Hello,

We sell household appliances under our own brand, in shops and online across Europe, and have them made under contract. We want a robot vacuum cleaner that can also mop, for flats with hard floors and short-pile rugs. Plan for 100,000 a year.

It has to clean under furniture with 95 mm of free height and turn round between chair legs 400 mm apart; only soft bristles may reach further. It should weigh no more than 4 kg, travel at 0.25 m/s or more and cross flat door strips 5 mm high. It must not fall down stairs, must stop its drives when lifted, and must turn away from furniture at a push of 5 N or less, low sofa edges included.

We need 2 kPa of suction, 0.3 litre of dust and 0.1 litre of water, with no dripping when it stands still. It is rated at 30 W and runs for 1.5 hours on a charge. Keep the battery at 14.8 V, because our service partners' test equipment is built for that.

It must use the charging dock we already sell. The dock touches two contacts on the underside, 87 mm between centres, gives 24 V at 1 A, and guides the robot home with coded 38 kHz infrared beams. We will design the mop plate to suit you; it should slide on from behind.

Owners must be able to empty it and clean out hair without tools. A repair shop with one screwdriver must be able to change the battery. IEC 60335-2-2 applies, and the machine runs with nobody at home.

We aim for 60 dollars ex works, tooling apart. The maker is an ordinary appliance contractor: it assembles and tests in house, has presses, machining, plastics and electronics lines, and buys from the usual casting, wire, rubber, sheet, foam, motor and fastener suppliers.

Regards,
Product management

The designer's answer:

**What 95 mm and 400 mm leave**

I take 3.2 kg as the working mass, so about 32 N on the floor. With a quarter of it on a front caster, each driven wheel carries about 12 N.

The body is round. A square-nosed body 350 mm wide, with corners 175 mm ahead of the wheels, sweeps 2 x 175 x 1.414 = 495 mm as it turns, and jams between the chair legs. A round one with its wheels near the centre line turns in little more than its own width. A laser turret would map better, but adds some 20 mm to a body that already needs 82 mm. It breaks the height limit and costs a spinning sensor. I keep a flat lid and steer by gyroscope, wheel encoders and infrared sensors.

I draw the robot belly up, lid at z = 0, nose toward -x. The belly is at 72 mm and the floor at 82.

The bin sits in the middle, directly over the suction throat, and lifts out under the lid. A bin drawn out at the tail would take the place of the 72 mm fan and need a long duct that fills with fluff. Air now goes from mouth to bin, filter, fan and rear wall. Dust room: about 44 x 125 x 50 mm beside the filter plus 37 x 125 x 20 over the roller, 0.37 litre. The tank beside it holds about 0.13.

The battery goes ahead of the roller, where it also loads the caster. There are 46 mm between the caster's well and the roller's opening. Four 18650 cells in one layer measure about 73 x 65 mm and don't fit; stacked two by two they take 37 x 69 x 37. The main board lies over them.

**Wheels that reach into a dip**

Rigid wheels lose grip as soon as the belly rides on a rug's edge. A vertical slide would need long guides beside a 70 mm tyre. I choose a 54 mm arm that swings 31 degrees, with the motor on its pivot, so that the motor's weight hardly loads the spring. The wheel drops 28 mm. The spring pulls with 13 N on a 29 mm lever when the wheel is in: 13 x 29 / 54 = 7 N at the tyre. That is less than the 12 N it carries, so in normal running the arm rests on a rib of its hood and the ride height stays fixed. Near the end of its way out, the lever works a switch that stops the drives.

At 4,500 rpm the 3 W motor needs 4 x 4 x 3.357 = 53.7:1 for 84 rpm, or 0.3 m/s. It gives 6.4 mN m x 53.7 x 0.73 = 0.25 N m. Rug drag of 5 N takes 2.5 x 0.035 = 0.09 N m per wheel. The tyre slips at about 12 x 0.8 x 0.035 = 0.34 N m, below the 0.7 N m peak, so a blocked robot spins its wheels before it stalls. At that peak the last gear sees 0.7 / 0.0165 = 42 N, about 42 / (4.5 x 0.7 x 0.3) = 44 MPa at the tooth root; at 0.2 N m it is 13 MPa. Acetal and PA6 gears alternate, the middle two on steel pins. Two 686 ball bearings carry each axle, and the dished hub puts the tyre's middle over one of them.

The cost aim settles the side brush's drive. It uses the same pinion, first gear, second gear and motor size as the wheels, wound for 8,000 rpm to give 149 rpm. One set of tools for these three gears serves three gearboxes, where separate bought gearmotors would each carry another maker's margin.

**A roller that touches the floor but clears a strip**

A fixed roller head low enough to sweep would catch on a 5 mm strip. Mine hangs on two pivots 47.5 mm ahead of the roller and sinks by 4 degrees under its own weight. The roller drops 3.3 mm and its blades reach 1 mm past floor level; lifted, the guard clears the floor by 5.1 mm. A thin silicone boot joins the moving throat to the bin. A 9 W motor through 6:1 gives 1,320 rpm and about 0.05 N m, or 2.5 N at the bristles. The guard opens by two finger latches and the roller lifts out of its socket, so hair comes off its blades without tools.

A screw in the side brush would call for a screwdriver, so the brush snaps over two prongs at the end of its shaft. They are 1.9 mm thick and 7 mm long and give way by 0.25 mm, a strain of 1.5 x 1.9 x 0.25 / 7² = 1.5%. By my estimate they let go at a pull of about 20 N.

**A bumper that low sofas can press**

The bumper covers the front half, moves 4 mm and trips switches that need 1.4 mm. It slides on a peg in the nose and rocks about it. Its top is level with the lid: if it ended under the shell's rim, edges 76 to 82 mm above the floor would meet only the rim. The rim stands back to a radius of 168.5 mm, behind the bumper's inner face at 172.8, so the full travel leaves 172.8 - 4 - 168.5 = 0.3 mm between them.

A full-speed knock on a stop of, say, 300 N/mm gives 0.3 x sqrt(300,000 x 3.2) = 290 N. On one 4 mm guide peg, 1.8 mm up, that is over 80 MPa, too much for ABS. Four lobes on the chassis deck therefore take the stop, and the pegs keep 0.5 mm of room.

Four infrared sensors look down for stairs. The front pair sits 29 mm ahead of the caster's contact point, which at 0.3 m/s is 0.1 s.

**Making 100,000 a year**

At this volume nearly every structural piece is an injection moulding. One ABS chassis carries wheels, brushes, fan, bin and battery, so there are no subframes to align. Chassis, top shell and bottom cover are V0 grade, because they surround the electronics and the battery. Wheel hoods are glass-filled PA6 for the arm loads; arm cases are acetal, which runs on its own pivots. Bin and tank are clear PC. I avoid slides where a window can do the work: the mop plate's two lips in the bottom cover are formed through openings beneath them. Charging pads are stamped nickel-plated brass.

I buy the motors, the 2 kPa fan, battery, switches, bearings and a peristaltic pump. The pump pinches its tube shut at rest, so valves are needed only at the lift-out tank.

Leads from the front modules are short; those for fan and pump run beside the wheel wells. The pump's plug has three ways and the brush's two, so they can't be swapped.

**Putting it together and opening it**

Pump, fan, ducts, cliff sensors and caster go into the chassis first, then wheel modules, brush drive and roller head, then bin, front sensors and main board. The top shell is screwed on from below, the bumper hung, the battery laid in and the bottom cover closed; roller, guard and side brush come last. The battery is behind the cover's five screws; the side brush is pulled off first, because its arms lie over the cover. Reaching the main board takes seven more, and the key lead has a loop so that the shell can stand beside the robot.

**Check against the brief**

- Height 95 mm: met, 82.
- Width 400 mm: met. It measures 354 over the bumper's rubber and sweeps 2 x (177.1 + 4.5) = 363 as it turns, because the wheels stand 4.5 mm behind the centre. The bristles reach about 55 mm past the rim.
- Mass 4 kg: met at the estimated 3.2; to be weighed.
- Speed 0.25 m/s: met, 0.3. Cleaning on rugs is to be tested.
- 5 mm strip: to be tested. The hard parts of the underside clear it by only 0.1 mm, and the 19 mm caster needs about 1.9 times its 8 N load, 15 N, where the tyres grip with about 2 x 12 x 0.8 = 19. Tolerances and the tyres' squash use up 0.1 mm, so wheels and caster must hold the body higher, and the roller sink further; with the bumper raised to 84 mm (see low edges), 95 - 84 = 11 mm are free.
- Stairs: to be tested. At 5 m/s² stopping takes 0.3² / (2 x 5) = 9 mm of the 29. After backing, the caster's roller points forward and leaves 29 - 2 x 7.5 = 14, so the robot must set off slowly. No sensor looks down at the rear, so the robot may back only over floor that it has just crossed.
- Stop when lifted: met, by a switch at each wheel, whose lever is pressed 17 x sin 7.5° = 2.2 mm and trips at 1.4.
- 5 N push: to be tested; I estimate 3 N.
- Low edges: missed for undersides 81.7 to 82 mm above the floor. The bumper is drawn level with the lid, but its play lets it hang 0.3 mm lower, so such an edge slips over it and can wedge on the lid; moulding tolerances and the tipping of the bumper widen this band. The bumper must stand some 2 mm above the lid, for which 95 - 82 = 13 mm are free. Only its wall has to grow, to 82 + 2 = 84 mm above the floor, as the rim and the top plate already clear its travel; the model doesn't have this. Lower edges press the bumper. It meets the switches' levers after a gap of 0.2 mm and 32 degrees to each side of the nose, so (1.4 + 0.2) / cos 32° = 1.9 mm trips them. That leaves 4 - 1.9 = 2.1 mm for the tipping and bending of its top edge, where the force is to be tested too.
- Suction 2 kPa: met at the fan, which is rated at just that; at the mouth, where leaks leave less, to be tested. If the buyer means the mouth, the fan must be stronger.
- Dust and water: met, about 0.37 and 0.13 litre for 0.3 and 0.1.
- No dripping: to be tested.
- 14.8 V: met. 30 W, 1.5 hours: not shown. 14.8 x 3.2 / 30 = 1.58 hours when new, 5% over, and the 30 W are unmeasured. Ageing will soon use up that margin. Cells of 3.5 Ah, no bigger, would give 1.73; the model doesn't have them.
- Dock: pads 87 mm apart, 24 V 1 A charger and two 38 kHz receivers: met. The pads' place, 54 mm behind the nose and 12 mm above the floor, must be checked on the dock.
- Mop plate from behind: met.
- Emptying without tools, battery with one screwdriver: met.
- Hair without tools: met at the roller, the caster and the side brush, which pulls off by hand; missed behind the roller's bearing cap, which a screw holds and which must snap on instead, and at the drive wheels, whose hubs are held by screws. The wheels' hubs come off inward, against the walls of their wells, so a question to the buyer: may hair there be left to the repair shop? If not, the wells need room to draw the hubs off by hand, and the hubs a hold without screws; the model has neither.
- IEC 60335-2-2: to be tested. The bottom cover closes the battery's well, which is the point to watch. In plain ABS a burning cell could set it alight with nobody at home, so it is moulded in the chassis's V0 grade, which costs a little more. V0 covers only a small flame, so a cell fire has to be tested. The model can't be released for tooling until the bumper stands above the lid, the body stands higher, the cells hold more, the roller's cap snaps on, and the buyer has agreed to leave the wheels' hair to the repair shop or the hubs come off by hand.
- 60 dollars: not costed; quotes and moulding times must show it before release. The shared gears, the gyroscope and the single chassis serve it.

There is no sensor for following walls and no separate emergency stop; the start key, lift switches and cliff sensors do the stopping.

design.py (build123d, millimetres) builds the pieces and their assembly, and ends with product, the parts list, where each made piece names the folder of its shop programs. Its other words: bodies: what moves as one, the first standing still; joins: how the copies of a body hold; joints: a tree, each at 0 in the pose drawn; stops: copies that meet at the end of a range; couples: gears, screws, belts and cables; followers: pushed along until they touch; springs: their two ends; cables: drawn only; order: each copy with the way it comes from, and how far; show: about six seconds of the product at work; bends: pressed aside as the other moves; limbs: a latch, tab or flap that bends as part of its piece; yearly: how many are made in a year; spec: the ratings, loads, sizes and flows of such a product; drives: what moves each axis. Part 1 of 4:

FILE: design.py
"""Round robot vacuum cleaner and mop, 350 mm, lying on its back: nose toward -x, its right side toward -y, belly up."""
import math
from functools import cache

from build123d import *


def polar(r, angle, centre=(0, 0)):
    return (centre[0] + r * math.cos(math.radians(angle)), centre[1] + r * math.sin(math.radians(angle)))


def both(*points):
    """Each point and its mirror image on the other side of the centre line."""
    return [(x, side * y) for x, y in points for side in (1, -1)]


def ahead(r, bearing):
    """A point at a bearing from straight ahead, positive to the left."""
    return polar(r, 180 - bearing)


def elbow(a, ra, b, rb, side):
    """The point that lies ra from a and rb from b."""
    d = math.dist(a, b)
    return polar(ra, heading(a, b) + side * math.degrees(math.acos((ra * ra + d * d - rb * rb) / (2 * ra * d))), a)


def heading(a, b):
    return math.degrees(math.atan2(b[1] - a[1], b[0] - a[0]))


def centres(module, *teeth):
    return module * sum(teeth) / 2


# Mouldings and screws
WALL, THIN, DRAFT, DEEP_DRAFT = 2.5, 2.0, 1.0, 0.6
PILOT, CLEAR, BOSS = 2.3, 3.2, 6.0  # for 2.9 thread-forming screws
SMALL_PILOT, SMALL_CLEAR, SMALL_BOSS = 1.75, 2.4, 4.8  # for 2.2 thread-forming screws

# Body
BODY_R = 175
BELLY_Z, RECESS_Z, SKIRT_Z, RIM_Z, COVER_T = 72, 60.5, 57.2, 60, 3
COVER_FRONT_R, COVER_REAR_R, SPLIT_X = 167, 172, 13.5
BELLY = [(176, 59.6), (166, 63.6, 12), (127, BELLY_Z, 60), (0, BELLY_Z)]  # radius, height, blend
MOP_STEP_X, MOP_RAIL, MOP_LIP_Z = 44, (66.5, 96, 108, 111.5), (63, 65)
DECK_Z0, DECK_Z1, DECK_FRONT_R, DECK_REAR_R = 50, 53, 163.5, 171.8
COVER_SCREWS = [(-112, 71.5, 66.5), (-112, -71.5, 66.5), (95, 0, 68.8), (55, 125.5, 57.5), (55, -125.5, 57.5)]  # x, y, seat
SHELL_POSTS, SHELL_POST_Z = both((-128, 63.5), (28, 158), (108, 116)) + [(160, 21)], 20
DRAIN = (-88, -79)
LABEL, LABEL_R, LABEL_CLIP, LABEL_T = (8, 57, -48.5, 48.5), 3, 4, 0.2
PORT_X, PORT_Y = 82.5, (-45, 0, 45)
PAD_AT, PAD_X, PAD_Y, PAD_T, PAD_Z = both((-123.5, 43.5)), 15.5, 20, 0.4, 69.2
PAD_FRAME, PAD_RECESS_Z, PAD_LEG, PAD_TAB, PAD_BEND_R = (22, 27.5), 67.8, 6, 3, 0.5
CLIFFS = [(156.5, 16.5), (156.5, -16.5), (160, 66.5), (160, -66.5)]  # radius, bearing
CLIFF_L, CLIFF_W, CLIFF_EAR, IR_HOLE_Y, IR_W, IR_T, IR_PLUG_Y = 28, 9.5, 1.5, 17, 7.6, 1.0, 9
CLIFF_H, CLIFF_WALL, BARRIER_T, IR_EYE_Y, IR_WELL_D, DOCK_EYE_Y = 9.4, 1.2, 1.4, 3.6, 4.4, 12.1

# Top plate, lid and buttons
PLATE_R, PLATE_T, ROOF_Z = 166, 2.5, 5.3
BROW_R, BROW_EDGE_R = 168.5, 1.5  # behind the bumper the rim stands back, so that low furniture can press the bumper home
LID, LID_AXIS, LID_EDGE_R, LID_KNUCKLE, LID_OPEN = (-46, 74, -100, 100), (-46, 4.6), 4.6, 9, 94.5
PIVOT_D, LID_PIN_HOLE, CLAMP_PITCH, CLAMP_W, CLAMP_RISE, LID_CLAMP_Y = 4, 4.1, 13, 6, 2.4, 107
BUTTONS, BUTTON_D, BUTTON_SCREWS, BUTTON_BOARD_Z = both((-110, 12)), 14, both((-110, 29)), 10.5
BUTTON_BOARD, BOARD_T, BUTTON_PLUG_X, BUTTON_SWITCH_H, BUTTON_GAP = (28, 68), 1.6, 9, 2.5, 0.25  # PTS810 switches
FINGER_WELL, FINGER_WELL_Z = (46, 66, 96, 122), 12  # one reaches under each side of the lid
BUZZER_AT = (-90, -18)
BUZZER_HOLES = [BUZZER_AT, *[polar(3.4, a, BUZZER_AT) for a in range(30, 360, 60)]]
VENT_Y, VENT_PITCH, VENT_COUNT, VENT_ROWS = -18, 5, 14, ((24, 35), (38, 49))

# Bumper
BUMPER_Z0, BUMPER_Z1, STRIP_Z, BUMPER_END_X, BUMPER_TRAVEL = 0, 53.4, 56.2, 3.5, 4  # its top is level with the lid
BUMPER_IN_R, STRIP_IN_R, STRIP_SEAT_Z, BACKSTOP_R = 172.3, 166.8, 55, 168.4
RUBBER_Z, RUBBER_T, RUBBER_END = (42, 52), 2, 88.5
STRIP_SCREWS = [ahead(171, b) for b in (0, 25.5, -25.5, 54, -54, 74, -74, 85, -85)]
NOSE_PEG, REST_PEGS, END_PEGS, GUIDE_D, BUMPER_ROCK = (-160.5, 0), both(ahead(153, 33)), both(ahead(157, 82)), 4, 0.9
BUMPER_STOPS, PEG_SPARE = ((2, 23), (28, 35)), 0.5  # the stops' bearings, between the strip's screws; the pegs' room with the bumper on them
BAND_Z, BAND_H, BAND_IN_R, BAND_HALF, WINDOW_T, WINDOW_END = 24, 16, 173.7, 164, 1.0, 68
WIRE_POSTS, WIRE_Z, WIRE_D, WIRE_LOOP_R = both((-153, 14)), 38, 1.0, 2.1
WIRE_LEG, WIRE_TAIL, WIRE_TIP, WIRE_TIP_BEND, WIRE_TIP_R, WIRE_SLANT = 45.6, 10, 4, 45, 4, 7.6
SWITCH, SWITCH_PITCH, SWITCH_TOP, SWITCH_LIFT, SWITCH_SWING = (10.2, 19.8, 6.4), 9.5, 7.3, 4.2, 13  # subminiature microswitch
BUMP_SWITCH_R, BUMP_SWITCH_BEARING, BUMP_SWITCH_Z = 160.5, 29, 40.4
CARRIER_Z, CARRIER_POSTS, EYE_R, EYE_BEARINGS = 31.5, [ahead(156.2, 0), *both(ahead(156.5, 57))], 160, (0, 42, -42)

# Spur gears as module, pinion teeth, wheel teeth; wheels and side brush share them
STAGES = [(0.5, 12, 48), (0.6, 13, 52), (0.7, 14, 47)]
SHIFT, BACKLASH, GEAR_PIN_D = 0.3, 0.12, 2
CASE_WALL, LAYER_1, LAYER_2, CASE_SEAM, CASE_ROOF, CASE_H = 1.6, (3.0, 7.5), (7.8, 11.8), 7.5, 13.6, 15.3
CASE_RADII = (13, 14.7, 18.2, 19.2)  # round motor, first, second and output gear
MOTOR_D, MOTOR_L, MOTOR_HOLES_R, MOTOR_THREAD = 32, 19.5, 8.5, 4  # 500-size can motor

# Wheels
PIVOT, ARM_L, ARM_ANGLE, ARM_SWING, ARM_Y = (-49.5, 46), 54, 32, 31, 126.7
TYRE_D, TYRE_BASE_D, HUB_D, TYRE_Z0, TYRE_Z1, TREAD_COUNT, HUB_KEYS = 70, 66, 61, -17.2, -0.7, 24, 6
TYRE_STRETCH, TYRE_SWELL = 1.4, 1.2  # the tyre is drawn as moulded: on the hub its bore and its tread grow by so much
TYRE_BEAD_H, TYRE_BEAD_Z = 1, (TYRE_Z0 + 5, TYRE_Z0 + 3)  # the hub's mould parts at the first height, where the keys start
TYRE_GAP = 1.4  # from the fitted tread to the motor's sleeve and the mudguard
SECOND_AT = (ARM_L - centres(*STAGES[2]), 0)
ARM_AXES = [(0, 0), elbow((0, 0), centres(*STAGES[0]), SECOND_AT, centres(*STAGES[1]), -1), SECOND_AT, (ARM_L, 0)]
ARM_SCREWS, ARM_SEAT = [(64.5, -18.5), (23, -19.5), (-15.4, -3.2)], 11.5
SLEEVE_D, SLEEVE_END, JOURNAL_D, JOURNAL_AT, TRUNNION_D = 36.6, -23.7, 35, -19.8, 8
LEVER_OFFSET, LEVER_L, LEVER_W, LEVER_T = 8, 29.2, 7, 3.6  # it stands upright with the wheel out
WHEEL_BEARING, WHEEL_BEARING_Z = (6, 13, 5), (-9.4, -3.4)  # 686
AXLE_GEAR_AF, AXLE_HUB_AF, AXLE_END, AXLE_THREAD = 7, 5, -14, 7
WHEEL_OPENING = [(-42.5, 107.5), (39.5, 107.5), (39.5, 130.5), (21.5, 130.5), (21.5, 144), (-42.5, 144)]
WELL, HOOD_FLOOR_Z, HOOD_TOP_Z = (-71.5, 45, 104, 145.5), 20.8, 6.5
HOOD_EARS, SPRING_Y, SPRING_POST_X, WHEEL_SPRING_D, WHEEL_SPRING_WIRE = [(-76.5, 128), (50.5, 112), (8, 150.5)], 136.5, 37, 7, 0.8
DROP_SWITCH_AT, DROP_SWITCH_Z, DROP_LEVER_PRESSED = (-41, 117.8), 18.3, 7.5  # its lever is turned by so many degrees with the wheel out
ENCODER_D, ENCODER_T, ENCODER_GAP, ENCODER_TAG_R, ENCODER_LEAD_R = 28, 1.0, 1.0, 11, 10

# Caster
CASTER_AT, CASTER_WELL_D, CASTER_TURN, CASTER_TRAIL, CASTER_AXLE_Z = (-128.5, 0), 46, 110, 7.5, 72.5
CASTER_D, CASTER_END_D, CASTER_W, CASTER_AXLE_D, CASTER_AXLE_L = 19, 15.5, 21, 3, 28
STEM_D, STEM_HEAD_Z, STEM_END_Z, SOCKET_Z0, SOCKET_Z1, CLIP_Z = 4, 60, 35, 38, 54.5, 37.1
CLIP_GROOVE = (3.2, 0.65)  # DIN 6799

# Roller and its floating head
GUARD_OPENING, GUARD_GAP = (-59, 1, -100, 100), 1
MOUTH, MOUTH_Y, STRIP_GAP = (-51.2, -14.5, -86.5, 71.5), -7.5, 0.4
ROLLER_AT, ROLLER_D, CORE_D, CORE_L, TROUGH_R = (-34.5, 59.5), 40.6, 22, 155, 21
ROLLER_ROWS, CHEVRON, CORE_AF, STUB_D = 3, 4.5, 8, 6
ROLLER_FLANGE_D = 19  # it covers the blades' feet and passes under the guard
SOCKET_AF, SOCKET_Y, PEG_L, PEG_GRIP, ROLLER_TILT = 6.5, 77.8, 5, 1.5, 9  # the hexagon that drives the roller
GUARD_Z, CREST_Z, REAR_BAR_Z, HEAD_RIM_Z, LEDGE_Z = 72, 76.4, 75, 70, (61.5, 63.5)
GUARD_WIRE_Y, GUARD_WIRE_X, GUARD_WIRE_D, GUARD_WIRE_Z, GUARD_WIRE_RISE, GUARD_WIRE_LEG = 26.5, (-53.5, -17), 1.0, 70.2, 6, 3.7
LATCH_POCKET, LATCH_X, LATCH_TRAVEL, LATCH_SEAT_Y, LATCH_FACE_Y, LATCH_SPRING_Z = (33, 51.5), -7.3, 3.5, 29, 41, 70.5
LATCH_SPRING = (4, 0.35)  # outer diameter, wire
LATCH_TAIL_Y, LATCH_RAMP = 70.5, 60
BAR_Z, BAR_SCREWS = (66.5, 68.3), [(-7, MOUTH_Y + y) for y in (-74, -16, 16, 74)]
GUARD_TABS_Y, GUARD_TAB_Z = (-51, 51), (63.2, 65.2)
HEAD_PIVOT, HEAD_FLOAT, HEAD_ARM_Y, HEAD_END_Y, HEAD_STOP_X, HEAD_STOP_Z = (-82, 62), 4, (60, 64), 84, (-11, -4), (59.5, 63.5)
THROAT, THROAT_R, THROAT_Z, BRIDGE_Z = (-24, -14, MOUTH_Y - 36, MOUTH_Y + 36), 3, 32, (32, 35)
SEAL_WALL, SEAL_COLLAR, SEAL_FOLD, SEAL_FLANGE, SEAL_PRESS = 0.5, 1.45, 6.8, 10.5, 0.5  # collar, fold and flange reach so far beyond the throat's bore
SEAL_RIM, SEAL_BEAD = 1.2, 0.7  # the bridge's rim lies between the seal's flange and its bead
ROLLER_STAGES, ROLLER_PIN_Z, ROLLER_PIN_L = [(0.8, 12, 44), (0.8, 17, 28)], 1, 14
ROLLER_MOTOR_AT, ROLLER_MOTOR_D, ROLLER_MOTOR_L, ROLLER_MOTOR_HOLES_R, ROLLER_TAG_R = (-55.5, 26.6), 27.7, 38, 8, 10  # 385-size can motor
ROLLER_AXES = [ROLLER_MOTOR_AT, elbow(ROLLER_MOTOR_AT, centres(*ROLLER_STAGES[0]), ROLLER_AT, centres(*ROLLER_STAGES[1]), -1), ROLLER_AT]
BOX_RADII, BOX_FLOOR, BOX_LAYER_1, BOX_LAYER_2, BOX_RIM, BOX_H = (12.5, 20.4, 14), 1.8, (4.4, 8.4), (8.7, 12.5), 13.1, 14.8
BOX_SCREWS, BOX_MOUNTS, ROLLER_BEARING = [polar(21.6, a, ROLLER_AXES[1]) for a in (-70, 10, 138)], [(-51.3, 63.5), (-17, 55)], (10, 19, 5)  # 6800

# Side brush
BRUSH_AT, BRUSH_TURN, BRUSH_R, DISH_R, DISH_Z, BRUSH_OPENING_D = (-98, -106.5), 81, 85, 38, 65.5, 32.5
BRUSH_HUB_D, BRUSH_HUB_Z, BRUSH_SEAT_Z, BRUSH_SQUARE, BRUSH_SHAFT_D = 26, (65, 76), 73.2, 5, 8
BRUSH_ARM, BRUSH_ARM_ROOT, BRUSH_ARM_RISE, TUFT_ROOT = (27, 5.5, 3), (8, 72.6), 8, (8, 3.6, 1.4)
BRUSH_CASE_Z = DECK_Z0 - CASE_H
BRUSH_SECOND = polar(centres(*STAGES[2]), 115, BRUSH_AT)
BRUSH_FIRST = polar(centres(*STAGES[1]), 35, BRUSH_SECOND)
BRUSH_AXES = [polar(centres(*STAGES[0]), -20, BRUSH_FIRST), BRUSH_FIRST, BRUSH_SECOND, BRUSH_AT]
BRUSH_LUGS = [(-121.5, -102.5), (-104, -63), (-95, -128.8)]

# Bin, air and water
BIN, BIN_TOP_Z, BIN_FLOOR_Z, TANK_Y, BIN_GRIP = (-34, 62, -92, 78), 7, 61.5, -49, (-3, 31, -8, 28)
BIN_SHELF_Z, BIN_STEP_X, TANK_RIM_Z, INLET = 30, 5.5, 10, (THROAT[0] - 1, THROAT[1] + 1, THROAT[2] - 1, THROAT[3] + 1)  # it steps over the roller head
BIN_LID_Z, BIN_HINGE, BIN_KNUCKLE_D, BIN_LUG_L, BIN_PIN = (3.6, 5.6), (-53.5, 5), 4.4, 7, (2, 14)
BIN_PIN_PLAY, BIN_PIN_GLUE = 0.15, 0.06  # in the lid's knuckles, and in the tank lid's lugs
BIN_CATCH_X, BIN_CATCH_Z, BIN_CATCH_LEG = (2, 26), 16, 3
BIN_GASKET, BIN_GASKET_W, BIN_GASKET_T = (BIN[0], BIN[1], TANK_Y - 1.8, BIN[3]), 4, 2
FLAP, FLAP_T, FLAP_ROOT_X = (INLET[0] - 6, INLET[1] + 2, INLET[2] - 2, INLET[3] + 2), 0.5, INLET[0] - 1.5
FLAP_Z = BIN_SHELF_Z - THIN - FLAP_T
PAN, PAN_Z, BIN_RIBS_Y = (2, 65.5, -95.5, 81.5), 64, (-65, 55)
FILTER, BIN_MAGNETS, TANK_OUTLET, TANK_FILLER, TANK_VENT = (50.4, BIN[1] - THIN, -30, 70, BIN_TOP_Z, 44), [(20, 55), (20, -25)], (45, -72), (25, -70), (-15, -70)
FAN_AT, FAN_D, FAN_Z, FAN_INLET_D, FAN_EAR_Z, FAN_OUTLET = (113, 40), 72, (22, 44), 30, 41, (122, 148, -4)
FAN_EARS = [polar(43, a, FAN_AT) for a in (20, 110, 235)]
DUCT_X, DUCT_Y, DUCT_Z, DUCT_FLOOR_Z, DUCT_EARS = 65, (-36, 76), 8, 20, [(72, -41.5), (72, 81.5)]
EXHAUST_TOP_Z, EXHAUST_EARS, EXHAUST_EAR_Z = 20, [(113.5, -22), (118, -80)], 40
PUMP_AT, PUMP_D, PUMP_L, PUMP_EAR = (92, -80, 41), 16, 42, 13
FEED_AT, TUBE_HOLE, CHANNEL_W = (PORT_X, -14), (95.5, -25.5), 4.4
FOAM_T, FAN_GASKET = 3, (FAN_INLET_D + 14, FAN_INLET_D + 2)
GASKET, GASKET_W, GASKET_T = (FILTER[2] - 3, FILTER[3] + 3, DUCT_Z, FILTER[5] + 3), 6, 5  # it presses on the bin, round the filter's window

# Battery and main board
BATTERY_PAD, BATTERY_PLUG_AT, BATTERY_PLUG = (-9, 9, -15, 15, 3), (-88, -50.5), (19, 10, 5.7)
BATTERY_AT, BATTERY, BATTERY_WELL, BATTERY_Z = (-82, -2), (37, 69, 37), (-103.7, -60.3, -41, 37), 30
BOARD_Z, BOARD_HOLES = 24.6, both((-79, 49), (-135, 26))
BOARD_OUTLINE = [(-73, -55), (-73, 55), (-123, 55), (-144, 36), (-144, -36), (-123, -55)]
SOCKETS = {  # x, y and angle of each socket on the main board
    "battery": (-79, 4, 270), "fan": (-78, 21, 90), "roller": (-78, 35, 90), "buttons": (-78, -14, 90), "pump": (-78, -27, 90), "side brush": (-78, -36, 90),
    "dock": (-132.5, 0, 90), "dock eyes": (-140, 0, 90),
    **{f"{name} {word}": (x, side * y, angle) for word, side in (("left", 1), ("right", -1))
       for name, x, y, angle in (("wheel", -91.5, 50.5, 0), ("drop", -103, 51, 0), ("cliff side", -112, 51, 0), ("bump", -120.5, 49.5, 0), ("eye", -127, 42.5, 0), ("cliff front", -140, 13, 90))},
}


# Sketches
def rect(x0, x1, y0, y1, r=0):
    with BuildSketch() as s:
        with Locations(((x0 + x1) / 2, (y0 + y1) / 2)):
            RectangleRounded(abs(x1 - x0), abs(y1 - y0), r) if r else Rectangle(abs(x1 - x0), abs(y1 - y0))
    return s.sketch


def around(at, length, width, r=0):
    return rect(at[0] - length / 2, at[0] + length / 2, at[1] - width / 2, at[1] + width / 2, r)


def grown(box, by):
    return (box[0] - by, box[1] + by, box[2] - by, box[3] + by)


def discs(d, *points):
    with BuildSketch() as s:
        with Locations(*[p[:2] for p in points or [(0, 0)]]):
            Circle(d / 2)
    return s.sketch


def hexagon(across_flats):
    with BuildSketch() as s:
        RegularPolygon(across_flats / 2, 6, major_radius=False)
    return s.sketch


def slot(a, b, width):
    with BuildSketch() as s:
        with Locations(((a[0] + b[0]) / 2, (a[1] + b[1]) / 2)):
            SlotCenterToCenter(math.dist(a, b), width, rotation=heading(a, b))
    return s.sketch


def outline(points, r=0):
    """A polygon; a third number on a point is the radius of that corner, r that of the others."""
    turning = sum(a[0] * b[1] - b[0] * a[1] for a, b in zip(points, [*points[1:], points[0]]))
    with BuildSketch() as s:
        Polygon(*[p[:2] for p in (points if turning > 0 else points[::-1])], align=None)
        for p in points:
            if radius := p[2] if len(p) > 2 else r:
                fillet(s.vertices().sort_by_distance((p[0], p[1], 0))[0], radius)
    return s.sketch


def sector(r0, r1, bearing0, bearing1):
    """Part of a ring about the robot's centre, between two bearings."""
    middle = (bearing0 + bearing1) / 2
    with BuildSketch() as s:
        with BuildLine():
            for r in (r0, r1):
                ThreePointArc(ahead(r, bearing0), ahead(r, middle), ahead(r, bearing1))
            for b in (bearing0, bearing1):
                Line(ahead(r0, b), ahead(r1, b))
        make_face()
    return s.sketch


def merged(*sketches):
    with BuildSketch() as s:
        for sketch in sketches:
            add(sketch)
    return s.sketch


def circles(points, radii, less=0):
    return [discs(2 * (r - less), p) for p, r in zip(points, radii)]


def lobes(points, radii, less=0):
    """The outline of a gear case: a circle round each axis."""
    return merged(*circles(points, radii, less))


def flipped(points):
    return [(p[0], -p[1], *p[2:]) for p in points]


def teeth(module, count, shift):
    """A 20 degree involute spur gear with a tooth on +x; each flank is the arc through three points of its involute."""
    pitch, alpha = module * count / 2, math.radians(20)
    base, tip, root = pitch * math.cos(alpha), pitch + module * (1 + shift), pitch - module * (1.25 - shift)
    involute = lambda a: math.tan(a) - a
    at_pitch = (math.pi / 2 + 2 * shift * math.tan(alpha) - BACKLASH / 2) / count
    half = lambda r: math.degrees(at_pitch + involute(alpha) - involute(math.acos(min(base / r, 1))))
    start, step = max(base, root), 360 / count
    flank = [start, (start + tip) / 2, tip]
    edges = []
    for k in range(count):
        spot = lambda r, side, a=k * step: polar(r, a + side * half(r))
        edges += [Edge.make_three_point_arc(*[spot(r, side) for r in flank]) for side in (-1, 1)]
        edges += [Edge.make_line(spot(tip, -1), spot(tip, 1)), Edge.make_line(spot(root, 1), spot(root, -1, (k + 1) * step))]
        edges += [Edge.make_line(spot(root, side), spot(start, side)) for side in (-1, 1) if start > root]
    return Sketch([Face(Wire(edges))])


# Features; each works on the part that is being built
SIDE = Plane.XZ  # sketches in x and z; its heights run along -y
FRONT = Plane.YZ  # sketches in y and z; its heights run along +x


def pad(sketch, z0, z1, draft=DRAFT, on=Plane.XY, mode=Mode.ADD):
    """Extrudes a sketch, or a list of them, from z0 to z1; with draft it narrows on the way."""
    way = on.z_dir * math.copysign(1, z1 - z0)
    start = on.offset(z0)
    solids = []
    for face in [f for s in (sketch if isinstance(sketch, list) else [sketch]) for f in s.faces()]:
        prism = extrude(face.moved(start.location), abs(z1 - z0), dir=way, mode=Mode.PRIVATE).solid()
        if draft:
            sides = [f for f in prism.faces() if abs(f.normal_at().dot(way)) < 0.5]
            prism = prism.draft(sides, Plane(start.origin, z_dir=way), draft)
        solids.append(prism)
    add(solids[0].fuse(*solids[1:]) if isinstance(sketch, list) else solids, mode=mode)


def pocket(sketch, z0, z1, draft=DRAFT, on=Plane.XY):
    """Sinks a sketch from its mouth at z0 to z1."""
    pad(sketch, z0, z1, draft, on, Mode.SUBTRACT)


def drill(d, z0, z1, *points, on=Plane.XY):
    pocket(discs(d, *points), z0, z1, 0, on)


def turn(profile, *points, mode=Mode.ADD):
    """Revolves a profile of (radius, height) about an upright axis through each point."""
    section = outline(profile).faces()[0].moved(SIDE.location)
    solid = revolve(section, Axis.Z, mode=Mode.PRIVATE).solid()
    add([solid.moved(Pos(*p[:2])) for p in points or [(0, 0)]], mode=mode)


def across(sketch, y0, y1, mode=Mode.ADD):
    """Extrudes a side view (x, z) from y0 to y1."""
    pad(sketch, -y0, -y1, 0, SIDE, mode)


def bosses(points, z0, z1, depth, small=False, draft=0):
    """Screw bosses from z0 to their tips at z1, with pilot holes and a lead-in."""
    d, pilot, way = (SMALL_BOSS if small else BOSS), (SMALL_PILOT if small else PILOT), math.copysign(1, z1 - z0)
    pad(discs(d, *points), z1, z0, -DEEP_DRAFT)
    pilots(points, z1, z1 - way * depth, pilot, draft)


def pilots(points, z0, z1, d, draft=0):
    lead, lean = math.copysign(0.3, z1 - z0), abs(z1 - z0) / 2 * math.tan(math.radians(draft))
    turn([(0, z0), (d / 2 + 0.3, z0), (d / 2 + lean, z0 + lead), (d / 2 - lean, z1), (0, z1)], *points, mode=Mode.SUBTRACT)


def frame(origin, x_dir=(1, 0, 0), z_dir=(0, 0, 1)):
    return Plane(origin, x_dir, z_dir).location


def rim_frame(r, bearing, z=0):
    """x points outward at that bearing."""
    return Location((*ahead(r, bearing), z), (0, 0, 180 - bearing))


def spots(place, *points):
    return [tuple((place * Pos(*p)).position)[:2] for p in points]


# Body
def cliff_shape(less=0):
    """A cliff window: straight toward the rim, rounded toward the centre."""
    x, y = CLIFF_W / 2 - less, CLIFF_L / 2 - less
    return outline([(x, -y, 0.6), (x, y, 0.6), (-x, y - 1.5, 7.5 - less), (-x, 1.5 - y, 7.5 - less)])


def pad_recess(less):
    """The floor round the left charging pad: it runs out toward the nose, and keeps clear of the caster's well."""
    (x, y), margin = PAD_AT[0], 2.5 + 0.6 * less
    rear, inner, outer = x + PAD_FRAME[0] / 2 + margin, y - PAD_FRAME[1] / 2 - margin, y + PAD_FRAME[1] / 2 + margin
    return [(rear, inner, margin + 2), (rear, outer, margin + 2), (-160, outer), (-160, inner - 14), (CASTER_AT[0] - 7.5, inner, 25)]


def label_corners(more=0):
    x0, x1, y0, y1 = grown(LABEL, more)
    return [(x0 + LABEL_CLIP, y0), (x1, y0, LABEL_R + more), (x1, y1, LABEL_R + more), (x0, y1, LABEL_R + more), (x0, y0 + LABEL_CLIP)]


def belly(less):
    """The underside as a solid: its outer face, or with less the room beneath it."""
    low, top = SKIRT_Z - less, BELLY_Z + 3
    rail_x0, _, side_y, _ = MOP_RAIL
    recess = [(MOP_STEP_X - 4, 185), (MOP_STEP_X - 4, 120 - less), (rail_x0 - less, 120 - less), (rail_x0 - less, side_y + 0.5 - less),
              (125 - less / 2, side_y - 1.5 - less, 68 + less), (178 - less, 50 - less), (185, 185)]
    with BuildPart() as mop:
        for points in (recess, flipped(recess)):
            pad(outline(points), RECESS_Z - less, top, -2)
        across(outline([(MOP_STEP_X + 3.3 - less, RECESS_Z - less - 1), (190, RECESS_Z - less - 1), (190, top), (MOP_STEP_X - 0.8 - less, top)]), -190, 190, Mode.INTERSECT)
    with BuildPart() as p:
        turn([(0, low), (BELLY[0][0], low), *[(r, z - less, *blend) for r, z, *blend in BELLY]])
        wings = outline([(SPLIT_X - 4 + less, 165), (SPLIT_X + 2 + less, 176), (180, 176), (180, -176), (SPLIT_X + 2 + less, -176), (SPLIT_X - 4 + less, -165)])
        pad(merged(discs(2 * (COVER_FRONT_R - less)), discs(2 * (COVER_REAR_R - less)) & wings), low, top, 2, mode=Mode.INTERSECT)
        for points in (pad_recess(less), flipped(pad_recess(less))):
            pocket(outline(points), PAD_RECESS_Z - less, top, -25)
        add(mop.part, mode=Mode.SUBTRACT)
        turn([(0, DISH_Z - less), (DISH_R - 14, DISH_Z - less, 22), (DISH_R + 3, BELLY_Z + 1.4 - less), (0, BELLY_Z + 1.4 - less)], BRUSH_AT, mode=Mode.SUBTRACT)
    return p.part


def make_bottom_cover():
    top, under = BELLY_Z + 3, BELLY_Z - COVER_T
    rail_x0, rail_x1, rail_y0, rail_y1 = MOP_RAIL
    with BuildPart() as p:
        add(belly(0))
        add(belly(COVER_T), mode=Mode.SUBTRACT)
        for s in (1, -1):  # the mop plate slides in from the rear, under two lips and over a detent behind each, up to two stops
            pad(rect(rail_x0 - 1, rail_x1, s * (rail_y0 - 0.6), s * rail_y1, 0.8), RECESS_Z - 0.5, MOP_LIP_Z[1])
            groove = rect(rail_x0 + 1.5, rail_x1 + 0.3, s * (rail_y0 + 0.6), s * (rail_y1 + 0.2)) - discs(4, (rail_x1 - 6, s * (rail_y0 - 0.8)))
            pocket(groove, RECESS_Z - COVER_T - 0.5, MOP_LIP_Z[0])
            pad(outline([(61, s * 119), (66, s * 119), (63.5, s * 126, 0.8), (61, s * 126, 0.8)]), RECESS_Z - 0.5, 70)
        for x, y, seat in COVER_SCREWS:
            pad(discs(10.4, (x, y)), seat + (1.5 if seat < RECESS_Z or x > 0 else 2.6), seat - THIN)
            turn([(0, seat - 3), (CLEAR / 2, seat - 3), (CLEAR / 2, seat), (3.2, seat), (3.4, top), (0, top)], (x, y), mode=Mode.SUBTRACT)
        for pegs, beside in ((REST_PEGS, 4.5), (END_PEGS, 7.3)):  # ribs that keep the bumper strip down
            for x, y in pegs:
                at = (x, y + math.copysign(beside, y))
                pad(around(at, 7, 1.8), BELLY[1][1] - 1.2 + (BELLY[1][0] - math.hypot(*at)) * 0.215, STRIP_Z + 0.3)
        pocket(rect(*GUARD_OPENING, 1.5), under - 1, top, -2)
        for points in (WHEEL_OPENING, flipped(WHEEL_OPENING)):
            pocket(outline(points, 2), RECESS_Z, top, -DRAFT)
        pocket(discs(CASTER_WELL_D - 0.3, CASTER_AT), RECESS_Z, top, -DRAFT)
        pocket(discs(BRUSH_OPENING_D - 0.2, BRUSH_AT), RECESS_Z - 1, top, -DRAFT)
        for at in PAD_AT:  # low frames round the charging pads
            pad(around(at, PAD_FRAME[0] + 3, PAD_FRAME[1] + 3, 3.3), PAD_Z + PAD_T - 0.2, PAD_RECESS_Z - 1, -15)
            pocket(around(at, PAD_FRAME[0] + 0.6, PAD_FRAME[1] + 0.6, 2.3), 62, top, -DRAFT)
        for r, bearing in CLIFFS:
            pocket(cliff_shape().moved(rim_frame(r, bearing)), SKIRT_Z - 1, top, -DRAFT)
        turn([(0, under - 1), (2.6, under - 1), (2.6, BELLY_Z - 0.6), (3.6, BELLY_Z + 0.4), (0, BELLY_Z + 0.4)], *[(PORT_X, y) for y in PORT_Y], mode=Mode.SUBTRACT)
        drill(3.5, 62, top, DRAIN)
        pocket(outline(label_corners(0.4)), BELLY_Z + 1, BELLY_Z - 0.3, 0)
    return p.part


def make_label():
    with BuildPart() as p:
        pad(outline(label_corners()), 0, LABEL_T, 0)
    return p.part


def bump_switch_frame(side):
    return rim_frame(BUMP_SWITCH_R, side * BUMP_SWITCH_BEARING, BUMP_SWITCH_Z - SWITCH[2] / 2) * Rot(90 + side * 90, 0, 0)


def drop_switch_frame(side):
    """It looks outward, and the arm's lever wipes along its lever as the wheel comes out."""
    return frame((DROP_SWITCH_AT[0], side * DROP_SWITCH_AT[1], DROP_SWITCH_Z - SWITCH[2] / 2), (0, side, 0), (0, 0, -side))


def wire_frame(side):
    return Location((WIRE_POSTS[0][0], side * WIRE_POSTS[0][1], WIRE_Z), (90 - side * 90, 0, 0)) * Rot(0, 0, WIRE_SLANT)


def switch_holes(place):
    return spots(place, (0, SWITCH_PITCH / 2), (0, -SWITCH_PITCH / 2))


def ir_frame(r, bearing):
    """A cliff sensor's board, turned so that its plug points aft."""
    return rim_frame(r, bearing, DECK_Z1) * Rot(0, 0, 180 * (bearing > 0))


CLIFF_SCREWS = [p for c in CLIFFS for p in spots(rim_frame(*c), (0, IR_HOLE_Y), (0, -IR_HOLE_Y))]
HEAD_CLAMPS = both((HEAD_PIVOT[0], HEAD_ARM_Y[1] + 0.5 + CLAMP_W / 2))
LID_CLAMPS = both((LID_AXIS[0], LID_CLAMP_Y))
PUMP_SCREWS = [(PUMP_AT[0] + s * PUMP_EAR, PUMP_AT[1]) for s in (1, -1)]


def clamp_holes(points):
    return [(x + s * CLAMP_PITCH / 2, y) for x, y in points for s in (1, -1)]


def channel(more):
    """The water's way along the row of outlets."""
    return slot((PORT_X, PORT_Y[0]), (PORT_X, PORT_Y[-1]), CHANNEL_W + more)


def bumper_stops():
    """Lobes on the deck's edge: the bumper's wall lands on them, behind its rubber, so that the pegs only guide it."""
    return [sector(DECK_FRONT_R, BUMPER_IN_R, s * a, s * b).moved(Pos(BUMPER_TRAVEL, 0)) for s in (1, -1) for a, b in BUMPER_STOPS]


def make_chassis():
    z0, z1 = DECK_Z0, DECK_Z1
    pivot_z = PIVOT[1]
    wx0, wx1, wy0, wy1 = WELL
    with BuildPart() as p:
        pad(merged(discs(2 * DECK_FRONT_R), discs(2 * DECK_REAR_R) & rect(SPLIT_X + 1.5, 180, -180, 180), *bumper_stops()), z0, z1)
        pad(sector(DECK_REAR_R - 2.6, DECK_REAR_R - 0.4, 97, 263), z1, SKIRT_Z)
        pad(sector(DECK_FRONT_R - 2.4, DECK_FRONT_R - 0.2, -24, 24), z0, 43)
        pad(merged(*[sector(DECK_REAR_R - 3.2, DECK_REAR_R - 0.4, a, b) for a, b in ((97, 178), (217, 263))]), z0, 12, DEEP_DRAFT)
        # ribs under the bottom cover, and on the deck's other side
        pad([sector(119, 121, 124, 236), *[rect(PAN[1] - 1, math.sqrt(120 ** 2 - y * y), y - 1, y + 1) for y in (-88, 58, 75)]], z1, BELLY_Z - COVER_T - 0.3, DEEP_DRAFT)
        pad([sector(147, 149, 112, 248), *[around((0, 0), 50.4, THIN).moved(rim_frame(145.2, b)) for b in range(135, 226, 15)]], z1, SKIRT_Z, DEEP_DRAFT)
        pad(merged(*[rect(56, 58.4, s * 103, s * 155) for s in (1, -1)], *[rect(56, 104.5, s * 114.8, s * 117.2) for s in (1, -1)]), z0, 24, DEEP_DRAFT)
        pad(merged(*[rect(PAN[0] + 2, 60, y, y + 2.4) for y in (PAN[2] - 1, PAN[3] - 1.4)]), z0, BIN_SHELF_Z + 0.3, DEEP_DRAFT)
        pad([rect(-97.2, -94.8, BATTERY_WELL[3] - 1, wy0 + 5.4), rect(-96, wx0 - 0.4, wy0 + 3, wy0 + 5.4)], z0, 28, DEEP_DRAFT)
        pad(rect(-97.2, -94.8, BATTERY_WELL[3] - 1, 115), z1, 62, DEEP_DRAFT)
        # pan for the bin, well for the battery
        pad(rect(*PAN, 6), z1, PAN_Z)
        pocket(rect(*grown(PAN, -WALL), 3.5), z0, PAN_Z - WALL)
        pad(merged(*[rect(PAN[0] + 1, BIN_STEP_X + 0.2, y - 1, y + 1) for y in BIN_RIBS_Y]), PAN_Z - 1, z1, DEEP_DRAFT)
        pad(rect(*BATTERY_WELL, 4), z0, BATTERY_Z - WALL, DEEP_DRAFT)
        pad(rect(*BATTERY_WELL, 4), z1, 66, DEEP_DRAFT)
        pocket(rect(*grown(BATTERY_WELL, -2.1), 2), 66, BATTERY_Z, DEEP_DRAFT)
        pocket(rect(*grown(BATTERY_WELL, -1.2), 2.9), 66, 64, 30)  # leads the pack's foam pads in
        # the pack's leads leave the well through a notch; their plug lies beside it, between two ribs
        plug_x, plug_y = BATTERY_PLUG_AT
        pocket(around((plug_x - 7.5, BATTERY_WELL[2] + 1), 9, 6), 66, z1 + 1)
        pad(merged(*[around((plug_x + 5.5, plug_y + s * (BATTERY_PLUG[1] / 2 + 0.75)), 9, 1.4) for s in (1, -1)]), z1, z1 + BATTERY_PLUG[2])
        pocket(around((plug_x + BATTERY_PLUG[0] + 4.8, plug_y), 5.5, 11, 1), z1, z0)
        # caster well and socket, collar round the side brush, towers for the charging pads
        turn([(CASTER_WELL_D / 2, z1), (CASTER_WELL_D / 2 + 2.2, z1), (CASTER_WELL_D / 2 + 2, 63.3), (CASTER_WELL_D / 2 + 0.2, 63.3)], CASTER_AT)
        pad(rect(BATTERY_WELL[0] - 1.4, BATTERY_WELL[0] + 0.8, -8.5, 8.5), z1, 63, DEEP_DRAFT)
        turn([(0, SOCKET_Z0), (4.2, SOCKET_Z0), (4.4, z0), (4.4, z1), (4, SOCKET_Z1), (0, SOCKET_Z1)], CASTER_AT)
        turn([(0, SOCKET_Z0), (STEM_D / 2 + 0.1, SOCKET_Z0), (STEM_D / 2 + 0.1, SOCKET_Z1 - 0.4), (STEM_D / 2 + 0.5, SOCKET_Z1), (0, SOCKET_Z1)], CASTER_AT, mode=Mode.SUBTRACT)
        turn([(13.7, z1), (15.7, z1), (15.5, DISH_Z - 0.1), (13.9, DISH_Z - 0.1)], BRUSH_AT)
        pocket(discs(13, BRUSH_AT), z0, z1)
        for at in PAD_AT:
            pad(around(at, *PAD_FRAME, 2), PAD_Z + PAD_T - 0.2, z1, -DEEP_DRAFT)
            pocket(around(at, PAD_FRAME[0] - 3.6, PAD_FRAME[1] - 3.6, 1), z0, PAD_Z - THIN, DEEP_DRAFT)
            pocket(around(at, PAD_X + 0.4, PAD_Y + 2.4, 0.5), PAD_Z + 1, PAD_Z, 0)
            pocket(merged(*[around((at[0], at[1] + s * (PAD_Y / 2 + 0.4)), PAD_LEG + 0.1, 1.6) for s in (1, -1)]), PAD_Z + 1, PAD_Z - 3, 0)
        # opening and pivots for the roller head
        pocket(merged(rect(*grown(GUARD_OPENING, 0.5), 1), rect(-71, -10, 40, GUARD_OPENING[3] + 1.5, 1)), z0, z1)
        pad(merged(*[around(at, CLAMP_PITCH, 3) for at in HEAD_CLAMPS]), HEAD_PIVOT[1] - PIVOT_D / 2 - 0.05, z1, -DRAFT)
        bosses(clamp_holes(HEAD_CLAMPS), z1, HEAD_PIVOT[1] + CLAMP_RISE, 11, small=True)
        pad(rect(HEAD_STOP_X[0] + 2, HEAD_STOP_X[1] - 2, GUARD_OPENING[2] - 0.7, -wy0 - 0.5), z1, HEAD_STOP_Z[0])
        pad(rect(HEAD_STOP_X[1], PAN[0] + 1, PAN[3] - 9, PAN[3] - 6), z0, LEDGE_Z[0])
        # a bridge over the roller head carries the throat seal, on which the bin sits
        front, (_, _, by0, by1) = BATTERY_WELL[1] - 1.5, grown(THROAT, SEAL_FLANGE + 1)
        neck0, neck1, rear = BATTERY_WELL[2] + 5, BATTERY_WELL[3] - 5, PAN[0] + WALL - 0.1
        pad(outline([(front, neck0), (-45, neck0), (-30, by0), (rear, by0), (rear, by1), (-36, by1), (-45, neck1), (front, neck1)]), z0, BRIDGE_Z[0], DEEP_DRAFT)
        pocket(rect(GUARD_OPENING[0] - 0.4, GUARD_OPENING[1] + 0.4, by0 - 2, by1 + 2), z0, BRIDGE_Z[1], DEEP_DRAFT)
        for more, z in ((0.1, BRIDGE_Z[0]), (SEAL_BEAD + 0.7, BRIDGE_Z[0] + SEAL_RIM)):
            pocket(rect(*grown(THROAT, SEAL_FOLD + more), THROAT_R + SEAL_FOLD + more), BRIDGE_Z[1], z)
        # wheel wells with the upper halves of the arms' bearings
        for s in (1, -1):
            pad(rect(wx0, wx1, s * wy0, s * wy1, 4), z0, pivot_z)
            pad(rect(-69, wx1 - 3, s * wy0, s * (wy0 + WALL)), z1, 64.7, DEEP_DRAFT)
            well = [(wx0 + 2.4, wy0 + 2.6), (wx1 - 2.4, wy0 + 2.6), (wx1 - 2.4, wy1 - 2.4), (-63, wy1 - 2.4), (-63, 130), (wx0 + 2.4, 130)]
            pocket(outline(well if s > 0 else flipped(well), 1.5), z1, pivot_z, DEEP_DRAFT)
            pocket(rect(wx0 + 2.4, -60, s * 128, s * (wy1 - 2.4), 1.5), pivot_z, z0)
            across(discs(JOURNAL_D + 0.4, PIVOT), s * GUARD_OPENING[3], s * (wy0 + 3.5), Mode.SUBTRACT)
            across(discs(TRUNNION_D + 0.3, PIVOT), s * (wy1 - 4), s * (wy1 + 1), Mode.SUBTRACT)
        # posts: top shell, bottom cover, main board, sensor carrier
        turn([(0, SHELL_POST_Z), (4.9, SHELL_POST_Z), (5.3, z0), (0, z0)], *SHELL_POSTS)
        turn([(0, SHELL_POST_Z), (CLEAR / 2, SHELL_POST_Z), (CLEAR / 2, SHELL_POST_Z + THIN), (3.1, SHELL_POST_Z + THIN), (3.5, z1), (0, z1)], *SHELL_POSTS, mode=Mode.SUBTRACT)
        for x, y, seat in COVER_SCREWS:
            if seat < RECESS_Z:
                pad(discs(BOSS, (x, y)), z0, z0 - 5)
            bosses([(x, y)], z1, seat - THIN, max(8.5, seat - THIN - z1))
        for points, tip in ((BOARD_HOLES, BOARD_Z), (CARRIER_POSTS, CARRIER_Z), (DUCT_EARS, DUCT_Z + THIN)):
            bosses(points, z0, tip, 10)
            pocket(discs(3.5, *points), z1, tip + 11.5, DEEP_DRAFT)
        # bosses for the modules
        bosses(both(*HOOD_EARS), z0, pivot_z, z1 - pivot_z)
        pad(discs(BOSS, *BRUSH_LUGS), z1, z1 + 6.5)
        pilots(BRUSH_LUGS, z0, z1 + 6.5, PILOT)
        bosses(FAN_EARS, z0, FAN_EAR_Z + 3, 7.5)
        bosses(EXHAUST_EARS, z0, EXHAUST_EAR_Z + THIN, 9)
        bosses(PUMP_SCREWS, z0, PUMP_AT[2], 9)
        bosses(WIRE_POSTS, z0, WIRE_Z + WIRE_D / 2, 12)
        pad(discs(3, *both(*spots(wire_frame(1), (WIRE_LOOP_R + WIRE_D / 2 + 1.5, WIRE_TAIL - 1.5)))), WIRE_Z - 2, z0, -DEEP_DRAFT)
        bosses([h for s in (1, -1) for h in switch_holes(bump_switch_frame(s))], z0, BUMP_SWITCH_Z, 10, small=True)
        pad(discs(SMALL_BOSS, *CLIFF_SCREWS), z0, z0 - 4.5)
        pilots(CLIFF_SCREWS, z1, z0 - 4.5, SMALL_PILOT)
        pocket(merged(*[around((0, IR_PLUG_Y), 5.6, 8.6, 1).moved(ir_frame(*c)) for c in CLIFFS]), z0 - 0.01, z1)
        pad(discs(GUIDE_D, NOSE_PEG, *REST_PEGS, *END_PEGS), z1, STRIP_Z)
        # pump cradle, rib beside the fan's outlet, water inlets, pockets for the bin's magnets
        pad(merged(*[around((PUMP_AT[0], PUMP_AT[1] + s * y), 14, THIN) for y in (12, PUMP_L / 2 + THIN / 2) for s in (1, -1)]), z0, PUMP_AT[2] + 4.5)
        across(discs(PUMP_D, (PUMP_AT[0], PUMP_AT[2])), PUMP_AT[1] - 14, PUMP_AT[1] + 14, Mode.SUBTRACT)
        pad(rect(FAN_OUTLET[0] + 0.2, FAN_OUTLET[1] - 0.2, -1.9, 0), z0, FAN_Z[1] + 0.2)
        turn([(0, z0 - 7), (1.7, z0 - 7), (1.9, z0), (0, z0)], FEED_AT)
        drill(1.6, z0 - 7, z1, FEED_AT)
        pad(channel(-0.1) - channel(-1.9), z1, z1 + 0.8)  # tongue that the manifold is welded over
        drill(3.2, PAN_Z - WALL, PAN_Z, TANK_OUTLET)
        pocket(discs(8, TUBE_HOLE), z0, z1)
        pad(discs(9.5, *BIN_MAGNETS), PAN_Z, PAN_Z + 2)
        drill(6.1, PAN_Z - WALL, PAN_Z + 0.5, *BIN_MAGNETS)
    return p.part


def vents():
    return merged(*[rect(VENT_Y - k * VENT_PITCH - 1.1, VENT_Y - k * VENT_PITCH + 1.1, *row, 1) for k in range(VENT_COUNT) for row in VENT_ROWS])


def lid_room():
    _, x1, y0, y1 = grown(LID, 0.7)
    front = LID_AXIS[0] - LID_EDGE_R - 0.4
    return outline([(front, y0), (x1, y0, 12.7), (x1, y1, 12.7), (front, y1)])


def pin_seats(more=0):
    return merged(*[rect(LID_AXIS[0] - 9.5 - more, LID_AXIS[0] + 9.5 + more, s * (LID[3] - more), s * (LID[3] + 22 + more)) for s in (1, -1)])


def finger_wells(more=0):
    x0, x1, y0, y1 = grown(FINGER_WELL, more)
    return merged(*[rect(x0, x1, s * y0, s * y1, 4 + more) for s in (1, -1)])

def make_top_shell():
    _, _, ly0, ly1 = LID
    axis_x, axis_z = LID_AXIS
    front = axis_x - LID_EDGE_R - 0.4
    bay = grown(BIN, 0.8)
    front_half = outline([(-180, -180), (SPLIT_X + 4, -180), (SPLIT_X - 3.5, -165), (SPLIT_X - 3.5, 165), (SPLIT_X + 4, 180), (-180, 180)])
    with BuildPart() as setback:
        pad(front_half, ROOF_Z, -1, -DEEP_DRAFT)
        turn([(0, 0), (BROW_R - 0.1, 0, BROW_EDGE_R), (BROW_R, ROOF_Z), (0, ROOF_Z)], mode=Mode.SUBTRACT)
    with BuildPart() as p:
        turn([(0, PLATE_T), (PLATE_R + 0.2, PLATE_T), (PLATE_R + 0.3, 0), (BODY_R - 0.9, 0, 4), (BODY_R, RIM_Z - 0.8), (BODY_R - 0.8, RIM_Z), (BODY_R - WALL, RIM_Z), (BODY_R - WALL - 0.85, ROOF_Z), (0, ROOF_Z)])
        pocket(front_half, ROOF_Z, RIM_Z + 1, -DEEP_DRAFT)
        add(setback.part, mode=Mode.SUBTRACT)
        pocket(sector(PLATE_R + 2, 171, 99, 261), ROOF_Z, PLATE_T)  # keeps the rear rim from being too thick
        for s in (1, -1):  # the wall steps in behind the bumper's ends
            pad(merged(sector(164.6, 167.4, s * 88.5, s * 96.2), sector(165.5, 173, s * 95.3, s * 96.2)), ROOF_Z, DECK_Z0 - 0.3, DEEP_DRAFT)
            pad(sector(BACKSTOP_R - 2.8, BACKSTOP_R, s * 60, s * 89), ROOF_Z, 44, DEEP_DRAFT)
            pad(rect(-64, -30, s * (SPRING_Y + 4), s * (SPRING_Y + 5.8)), ROOF_Z, HOOD_FLOOR_Z - 1.3, DEEP_DRAFT)  # keeps the wheel spring on its peg
        # the wall behind the bumper takes a hard knock; ribs brace it, and keep the obstacle sensors in their slots
        pad(sector(BACKSTOP_R - 2.8, BACKSTOP_R, -61, 61), ROOF_Z, BAND_Z - 5, DEEP_DRAFT)
        pad(merged(*[around((0, 0), 17, THIN).moved(rim_frame(BACKSTOP_R - 10, s * b)) for s in (1, -1) for b in (15, 26, 51, 78)]), ROOF_Z, 13, DEEP_DRAFT)
        pad(merged(*[around((1.5, s * 13.5), 9.5, 1.8).moved(rim_frame(EYE_R, b)) for s in (1, -1) for b in EYE_BEARINGS]), ROOF_Z, CARRIER_Z - THIN - IR_W - 0.2, DEEP_DRAFT)
        # trough for the lid's hinge, bay for the bin
        pad(rect(front - THIN, bay[0], ly0 + 12, ly1 - 12), ROOF_Z, 11.4)
        pad(rect(bay[0] - 2.4, bay[1] - 1, bay[2] - 2.4, bay[3] + 2.4, 2), ROOF_Z, BIN_SHELF_Z, DEEP_DRAFT)
        pad(pin_seats(), PLATE_T, 1.2, 0)
        pocket(rect(front, axis_x + LID_EDGE_R + 2.5, ly0 - 0.7, ly1 + 0.7), 0, 9.6)
        pocket(rect(*bay, 4), 0, ROOF_Z + 1, 0.1)
        pocket(rect(bay[0], bay[1] + 5, bay[2], bay[3], 4), BIN_SHELF_Z + 1, ROOF_Z, DEEP_DRAFT)
        pad(merged(*[rect(bay[0] - 1, BIN[0] - 0.1, y - 1, y + 1) for y in BIN_RIBS_Y]), ROOF_Z + 5, BIN_SHELF_Z - 2, DEEP_DRAFT)
        pocket(rect(BIN_CATCH_X[0] - 2, BIN_CATCH_X[1] + 2, bay[3] - 1, bay[3] + 4.5), 0, BIN_SHELF_Z + 1, DEEP_DRAFT)  # room for the bin's catch
        pad(finger_wells(THIN), ROOF_Z, FINGER_WELL_Z + THIN)
        pocket(finger_wells(), PLATE_T, FINGER_WELL_Z)
        bosses(SHELL_POSTS, ROOF_Z, SHELL_POST_Z, 14)
        # the lid's pins lie in two grooves, under clamps
        pocket(merged(*[rect(axis_x - 4.1, axis_x + 4.1, s * (ly1 - 1), s * (ly1 + 20.5)) for s in (1, -1)]), ROOF_Z, axis_z - PIVOT_D / 2 - 0.05, 0)
        bosses(clamp_holes(LID_CLAMPS), ROOF_Z, axis_z + CLAMP_RISE, 5.1, small=True)
        drill(BUTTON_D + 0.5, 0, ROOF_Z, *BUTTONS)
        drill(2, 0, ROOF_Z, *BUZZER_HOLES)
        bosses(BUTTON_SCREWS, ROOF_Z, BUTTON_BOARD_Z, 6.5, small=True)
        pad(merged(*[sector(140 if abs(b) > 120 else 150, 167, b - 0.3, b + 0.3) for b in (-160, -140, -112, 112, 140, 180)]), ROOF_Z, ROOF_Z + 1.5)
        pocket(vents(), BODY_R + 1, 140, 0, FRONT)
    return p.part


def make_top_plate():  # the glossy face round the lid
    with BuildPart() as p:
        pad(discs(2 * PLATE_R) - lid_room() - finger_wells(), PLATE_T, 0, 0)
        pocket(pin_seats(0.3), PLATE_T, 1.1, 0)
        drill(BUTTON_D + 0.5, 0, PLATE_T, *BUTTONS)
        drill(2, 0, PLATE_T, *BUZZER_HOLES)
    return p.part


def make_lid():
    x0, x1, y0, y1 = LID
    axis_x, axis_z = LID_AXIS
    with BuildPart() as p:
        pad(outline([(x0, y0), (x1, y0, 12), (x1, y1, 12), (x0, y1)]), PLATE_T - 0.2, 0, 0)
        across((discs(2 * LID_EDGE_R, LID_AXIS) - discs(2 * (LID_EDGE_R - THIN), LID_AXIS)) & rect(axis_x - 6, axis_x, 0, axis_z), y0, y1)
        pad(rect(axis_x - 0.9, axis_x + 0.9, y0 + 1, y1 - 1), 1, axis_z + LID_EDGE_R - 0.2)  # takes the stop's force to the knuckles
        for s in (1, -1):
            across(merged(discs(2 * LID_EDGE_R, LID_AXIS), outline([(axis_x, 1), (axis_x + LID_EDGE_R + 0.3, 1), (axis_x + LID_EDGE_R, axis_z), (axis_x, axis_z)])), s * (y1 - LID_KNUCKLE), s * y1)
            across(discs(LID_PIN_HOLE, LID_AXIS), s * (y1 - LID_KNUCKLE + 1), s * y1, Mode.SUBTRACT)
    return p.part


def make_pivot_clamp():  # a strap with a groove for a 4 mm pin, which its end wall keeps in
    half, reach, r, end = CLAMP_PITCH / 2, CLAMP_RISE + PIVOT_D / 2, PIVOT_D / 2 + 0.1, CLAMP_W / 2 + 0.6
    with BuildPart() as p:
        pad(merged(slot((-half, 0), (half, 0), CLAMP_W), rect(-3.9, 3.9, 0, end + 1.6)), 0, -THIN, 0)
        pad(rect(-3.9, 3.9, -CLAMP_W / 2, end + 1.6), 0, reach)
        across(merged(discs(2 * r, (0, CLAMP_RISE)), outline([(-r, CLAMP_RISE), (r, CLAMP_RISE), (r + 0.05, reach), (-r - 0.05, reach)])), -CLAMP_W, end, Mode.SUBTRACT)
        drill(SMALL_CLEAR, -THIN, 0, (half, 0), (-half, 0))
    return p.part


def make_button_pad():
    x, rim, plunger = BUTTONS[0][0], BUTTON_BOARD_Z + 0.65, BUTTON_BOARD_Z - BUTTON_SWITCH_H - BUTTON_GAP
    with BuildPart() as p:
        pad(around((x, 0), 24, 48, 4), ROOF_Z, rim, 0)
        pocket(around((x, 0), 21, 45, 2.5), rim, ROOF_Z + 1, 0)
        turn([(0, 0.3), (BUTTON_D / 2 - 0.7, 0.3), (BUTTON_D / 2 - 0.1, 0.9), (BUTTON_D / 2, ROOF_Z), (2, ROOF_Z), (1.9, plunger), (0, plunger)], *BUTTONS)
    return p.part


def make_button_board():
    with BuildPart() as p:
        pad(around((0, 0), *BUTTON_BOARD, 2), 0, BOARD_T, 0)
        drill(SMALL_CLEAR, 0, BOARD_T, *[(0, y) for _, y in BUTTON_SCREWS])
    return p.part


def make_main_board():  # its parts face the lid
    with BuildPart() as p:
        pad(outline(BOARD_OUTLINE), 0, BOARD_T, 0)
        drill(CLEAR, 0, BOARD_T, *BOARD_HOLES)
        drill(3, 0, BOARD_T, (SOCKETS["battery"][0] + 0.35, -SOCKETS["battery"][1]))  # for the peg of the battery's Micro-Fit socket
    return p.part


def make_ir_board():
    with BuildPart() as p:
        pad(slot((0, -IR_HOLE_Y), (0, IR_HOLE_Y), IR_W), 0, IR_T, 0)
        drill(SMALL_CLEAR, 0, IR_T, (0, IR_HOLE_Y), (0, -IR_HOLE_Y))
    return p.part


def make_dock_board():  # the middle obstacle sensor, between two receivers for the dock's coded beams
    with BuildPart() as p:
        pad(slot((0, -IR_HOLE_Y), (0, IR_HOLE_Y), IR_W), 0, IR_T, 0)
    return p.part


def under_slope(sketch, height, draft=DRAFT):
    """A prism whose top follows the belly's slope."""
    with BuildPart() as p:
        pad(sketch, 0, height + 2, draft)
        across(outline([(-8, -1), (8, -1), (8, height - 1.7), (-8, height + 1.7)]), -20, 20, Mode.INTERSECT)
    return p.part


CLIFF_ROOM = CLIFF_W - 2 * CLIFF_WALL - 0.7


def make_cliff_window():
    with BuildPart() as p:
        add(under_slope(cliff_shape(0.2), CLIFF_H))
        pad(slot((0, -IR_HOLE_Y), (0, IR_HOLE_Y), 5.6), 0, CLIFF_EAR)
        add(under_slope(cliff_shape(0.2 + CLIFF_WALL), CLIFF_H - CLIFF_WALL), mode=Mode.SUBTRACT)
        pocket(around((0, 0), CLIFF_ROOM - 0.1, BARRIER_T + 0.1), 0, CLIFF_H + 2, DEEP_DRAFT)  # the holder's barrier parts the pane in two
        drill(SMALL_CLEAR, 0, CLIFF_EAR, (0, IR_HOLE_Y), (0, -IR_HOLE_Y))
    return p.part


def make_cliff_holder():  # opaque: a well each for emitter and receiver, and a barrier that ends flush with the pane's outside
    eyes = both((0, IR_EYE_Y))
    with BuildPart() as p:
        add(under_slope(slot(*eyes, CLIFF_ROOM), CLIFF_H - CLIFF_WALL, DEEP_DRAFT))
        add(under_slope(around((0, 0), CLIFF_ROOM - 0.25, BARRIER_T), CLIFF_H, DEEP_DRAFT))
        pocket(discs(IR_WELL_D, *eyes), 0, CLIFF_H + 2, DEEP_DRAFT)
    return p.part


def eye_frame(bearing):
    """An obstacle sensor's board stands upright and looks outward."""
    return rim_frame(EYE_R, bearing, CARRIER_Z - THIN - IR_W / 2) * Rot(0, 90, 0)


def make_sensor_carrier():
    top = CARRIER_Z - THIN
    with BuildPart() as p:
        pad(sector(149.5, 163.5, -60, 60), CARRIER_Z, top)
        pad(merged(*[sector(161.3, 163.3, s * a, s * b) for s in (1, -1) for a, b in ((10, 32), (52, 59.5))]), top, top - 9)
        for bearing in EYE_BEARINGS:
            place = rim_frame(EYE_R + IR_T / 2, bearing)
            pad(merged(*[around((-0.4, s * (IR_HOLE_Y + 2.2)), 4.6, 6).moved(place) for s in (1, -1)]), top, top - IR_W - 1, DEEP_DRAFT)
            pocket(around((0, 0), IR_T + 0.12, 2 * IR_HOLE_Y + IR_W + 0.1).moved(place), top - IR_W - 1, top, DEEP_DRAFT)
            # the barrier's head stops the window's reflection; the walls beside the pair also shade each dock receiver from the other side
            start, reach, wall = IR_T / 2 + 0.3, BACKSTOP_R - EYE_R - IR_T, 2 * IR_EYE_Y
            pad(rect(0, reach + 0.1, -wall - 1, wall + 1).moved(place), CARRIER_Z, top)
            baffles = [rect(start, reach, y - 0.65, y + 0.65) for y in (-wall, 0, wall)]
            pad(merged(*baffles, rect(reach - 1.3, reach, -2.1, 2.1)).moved(place), top, top - IR_W - 1, DEEP_DRAFT)
        drill(CLEAR, top, CARRIER_Z, *CARRIER_POSTS)
    return p.part
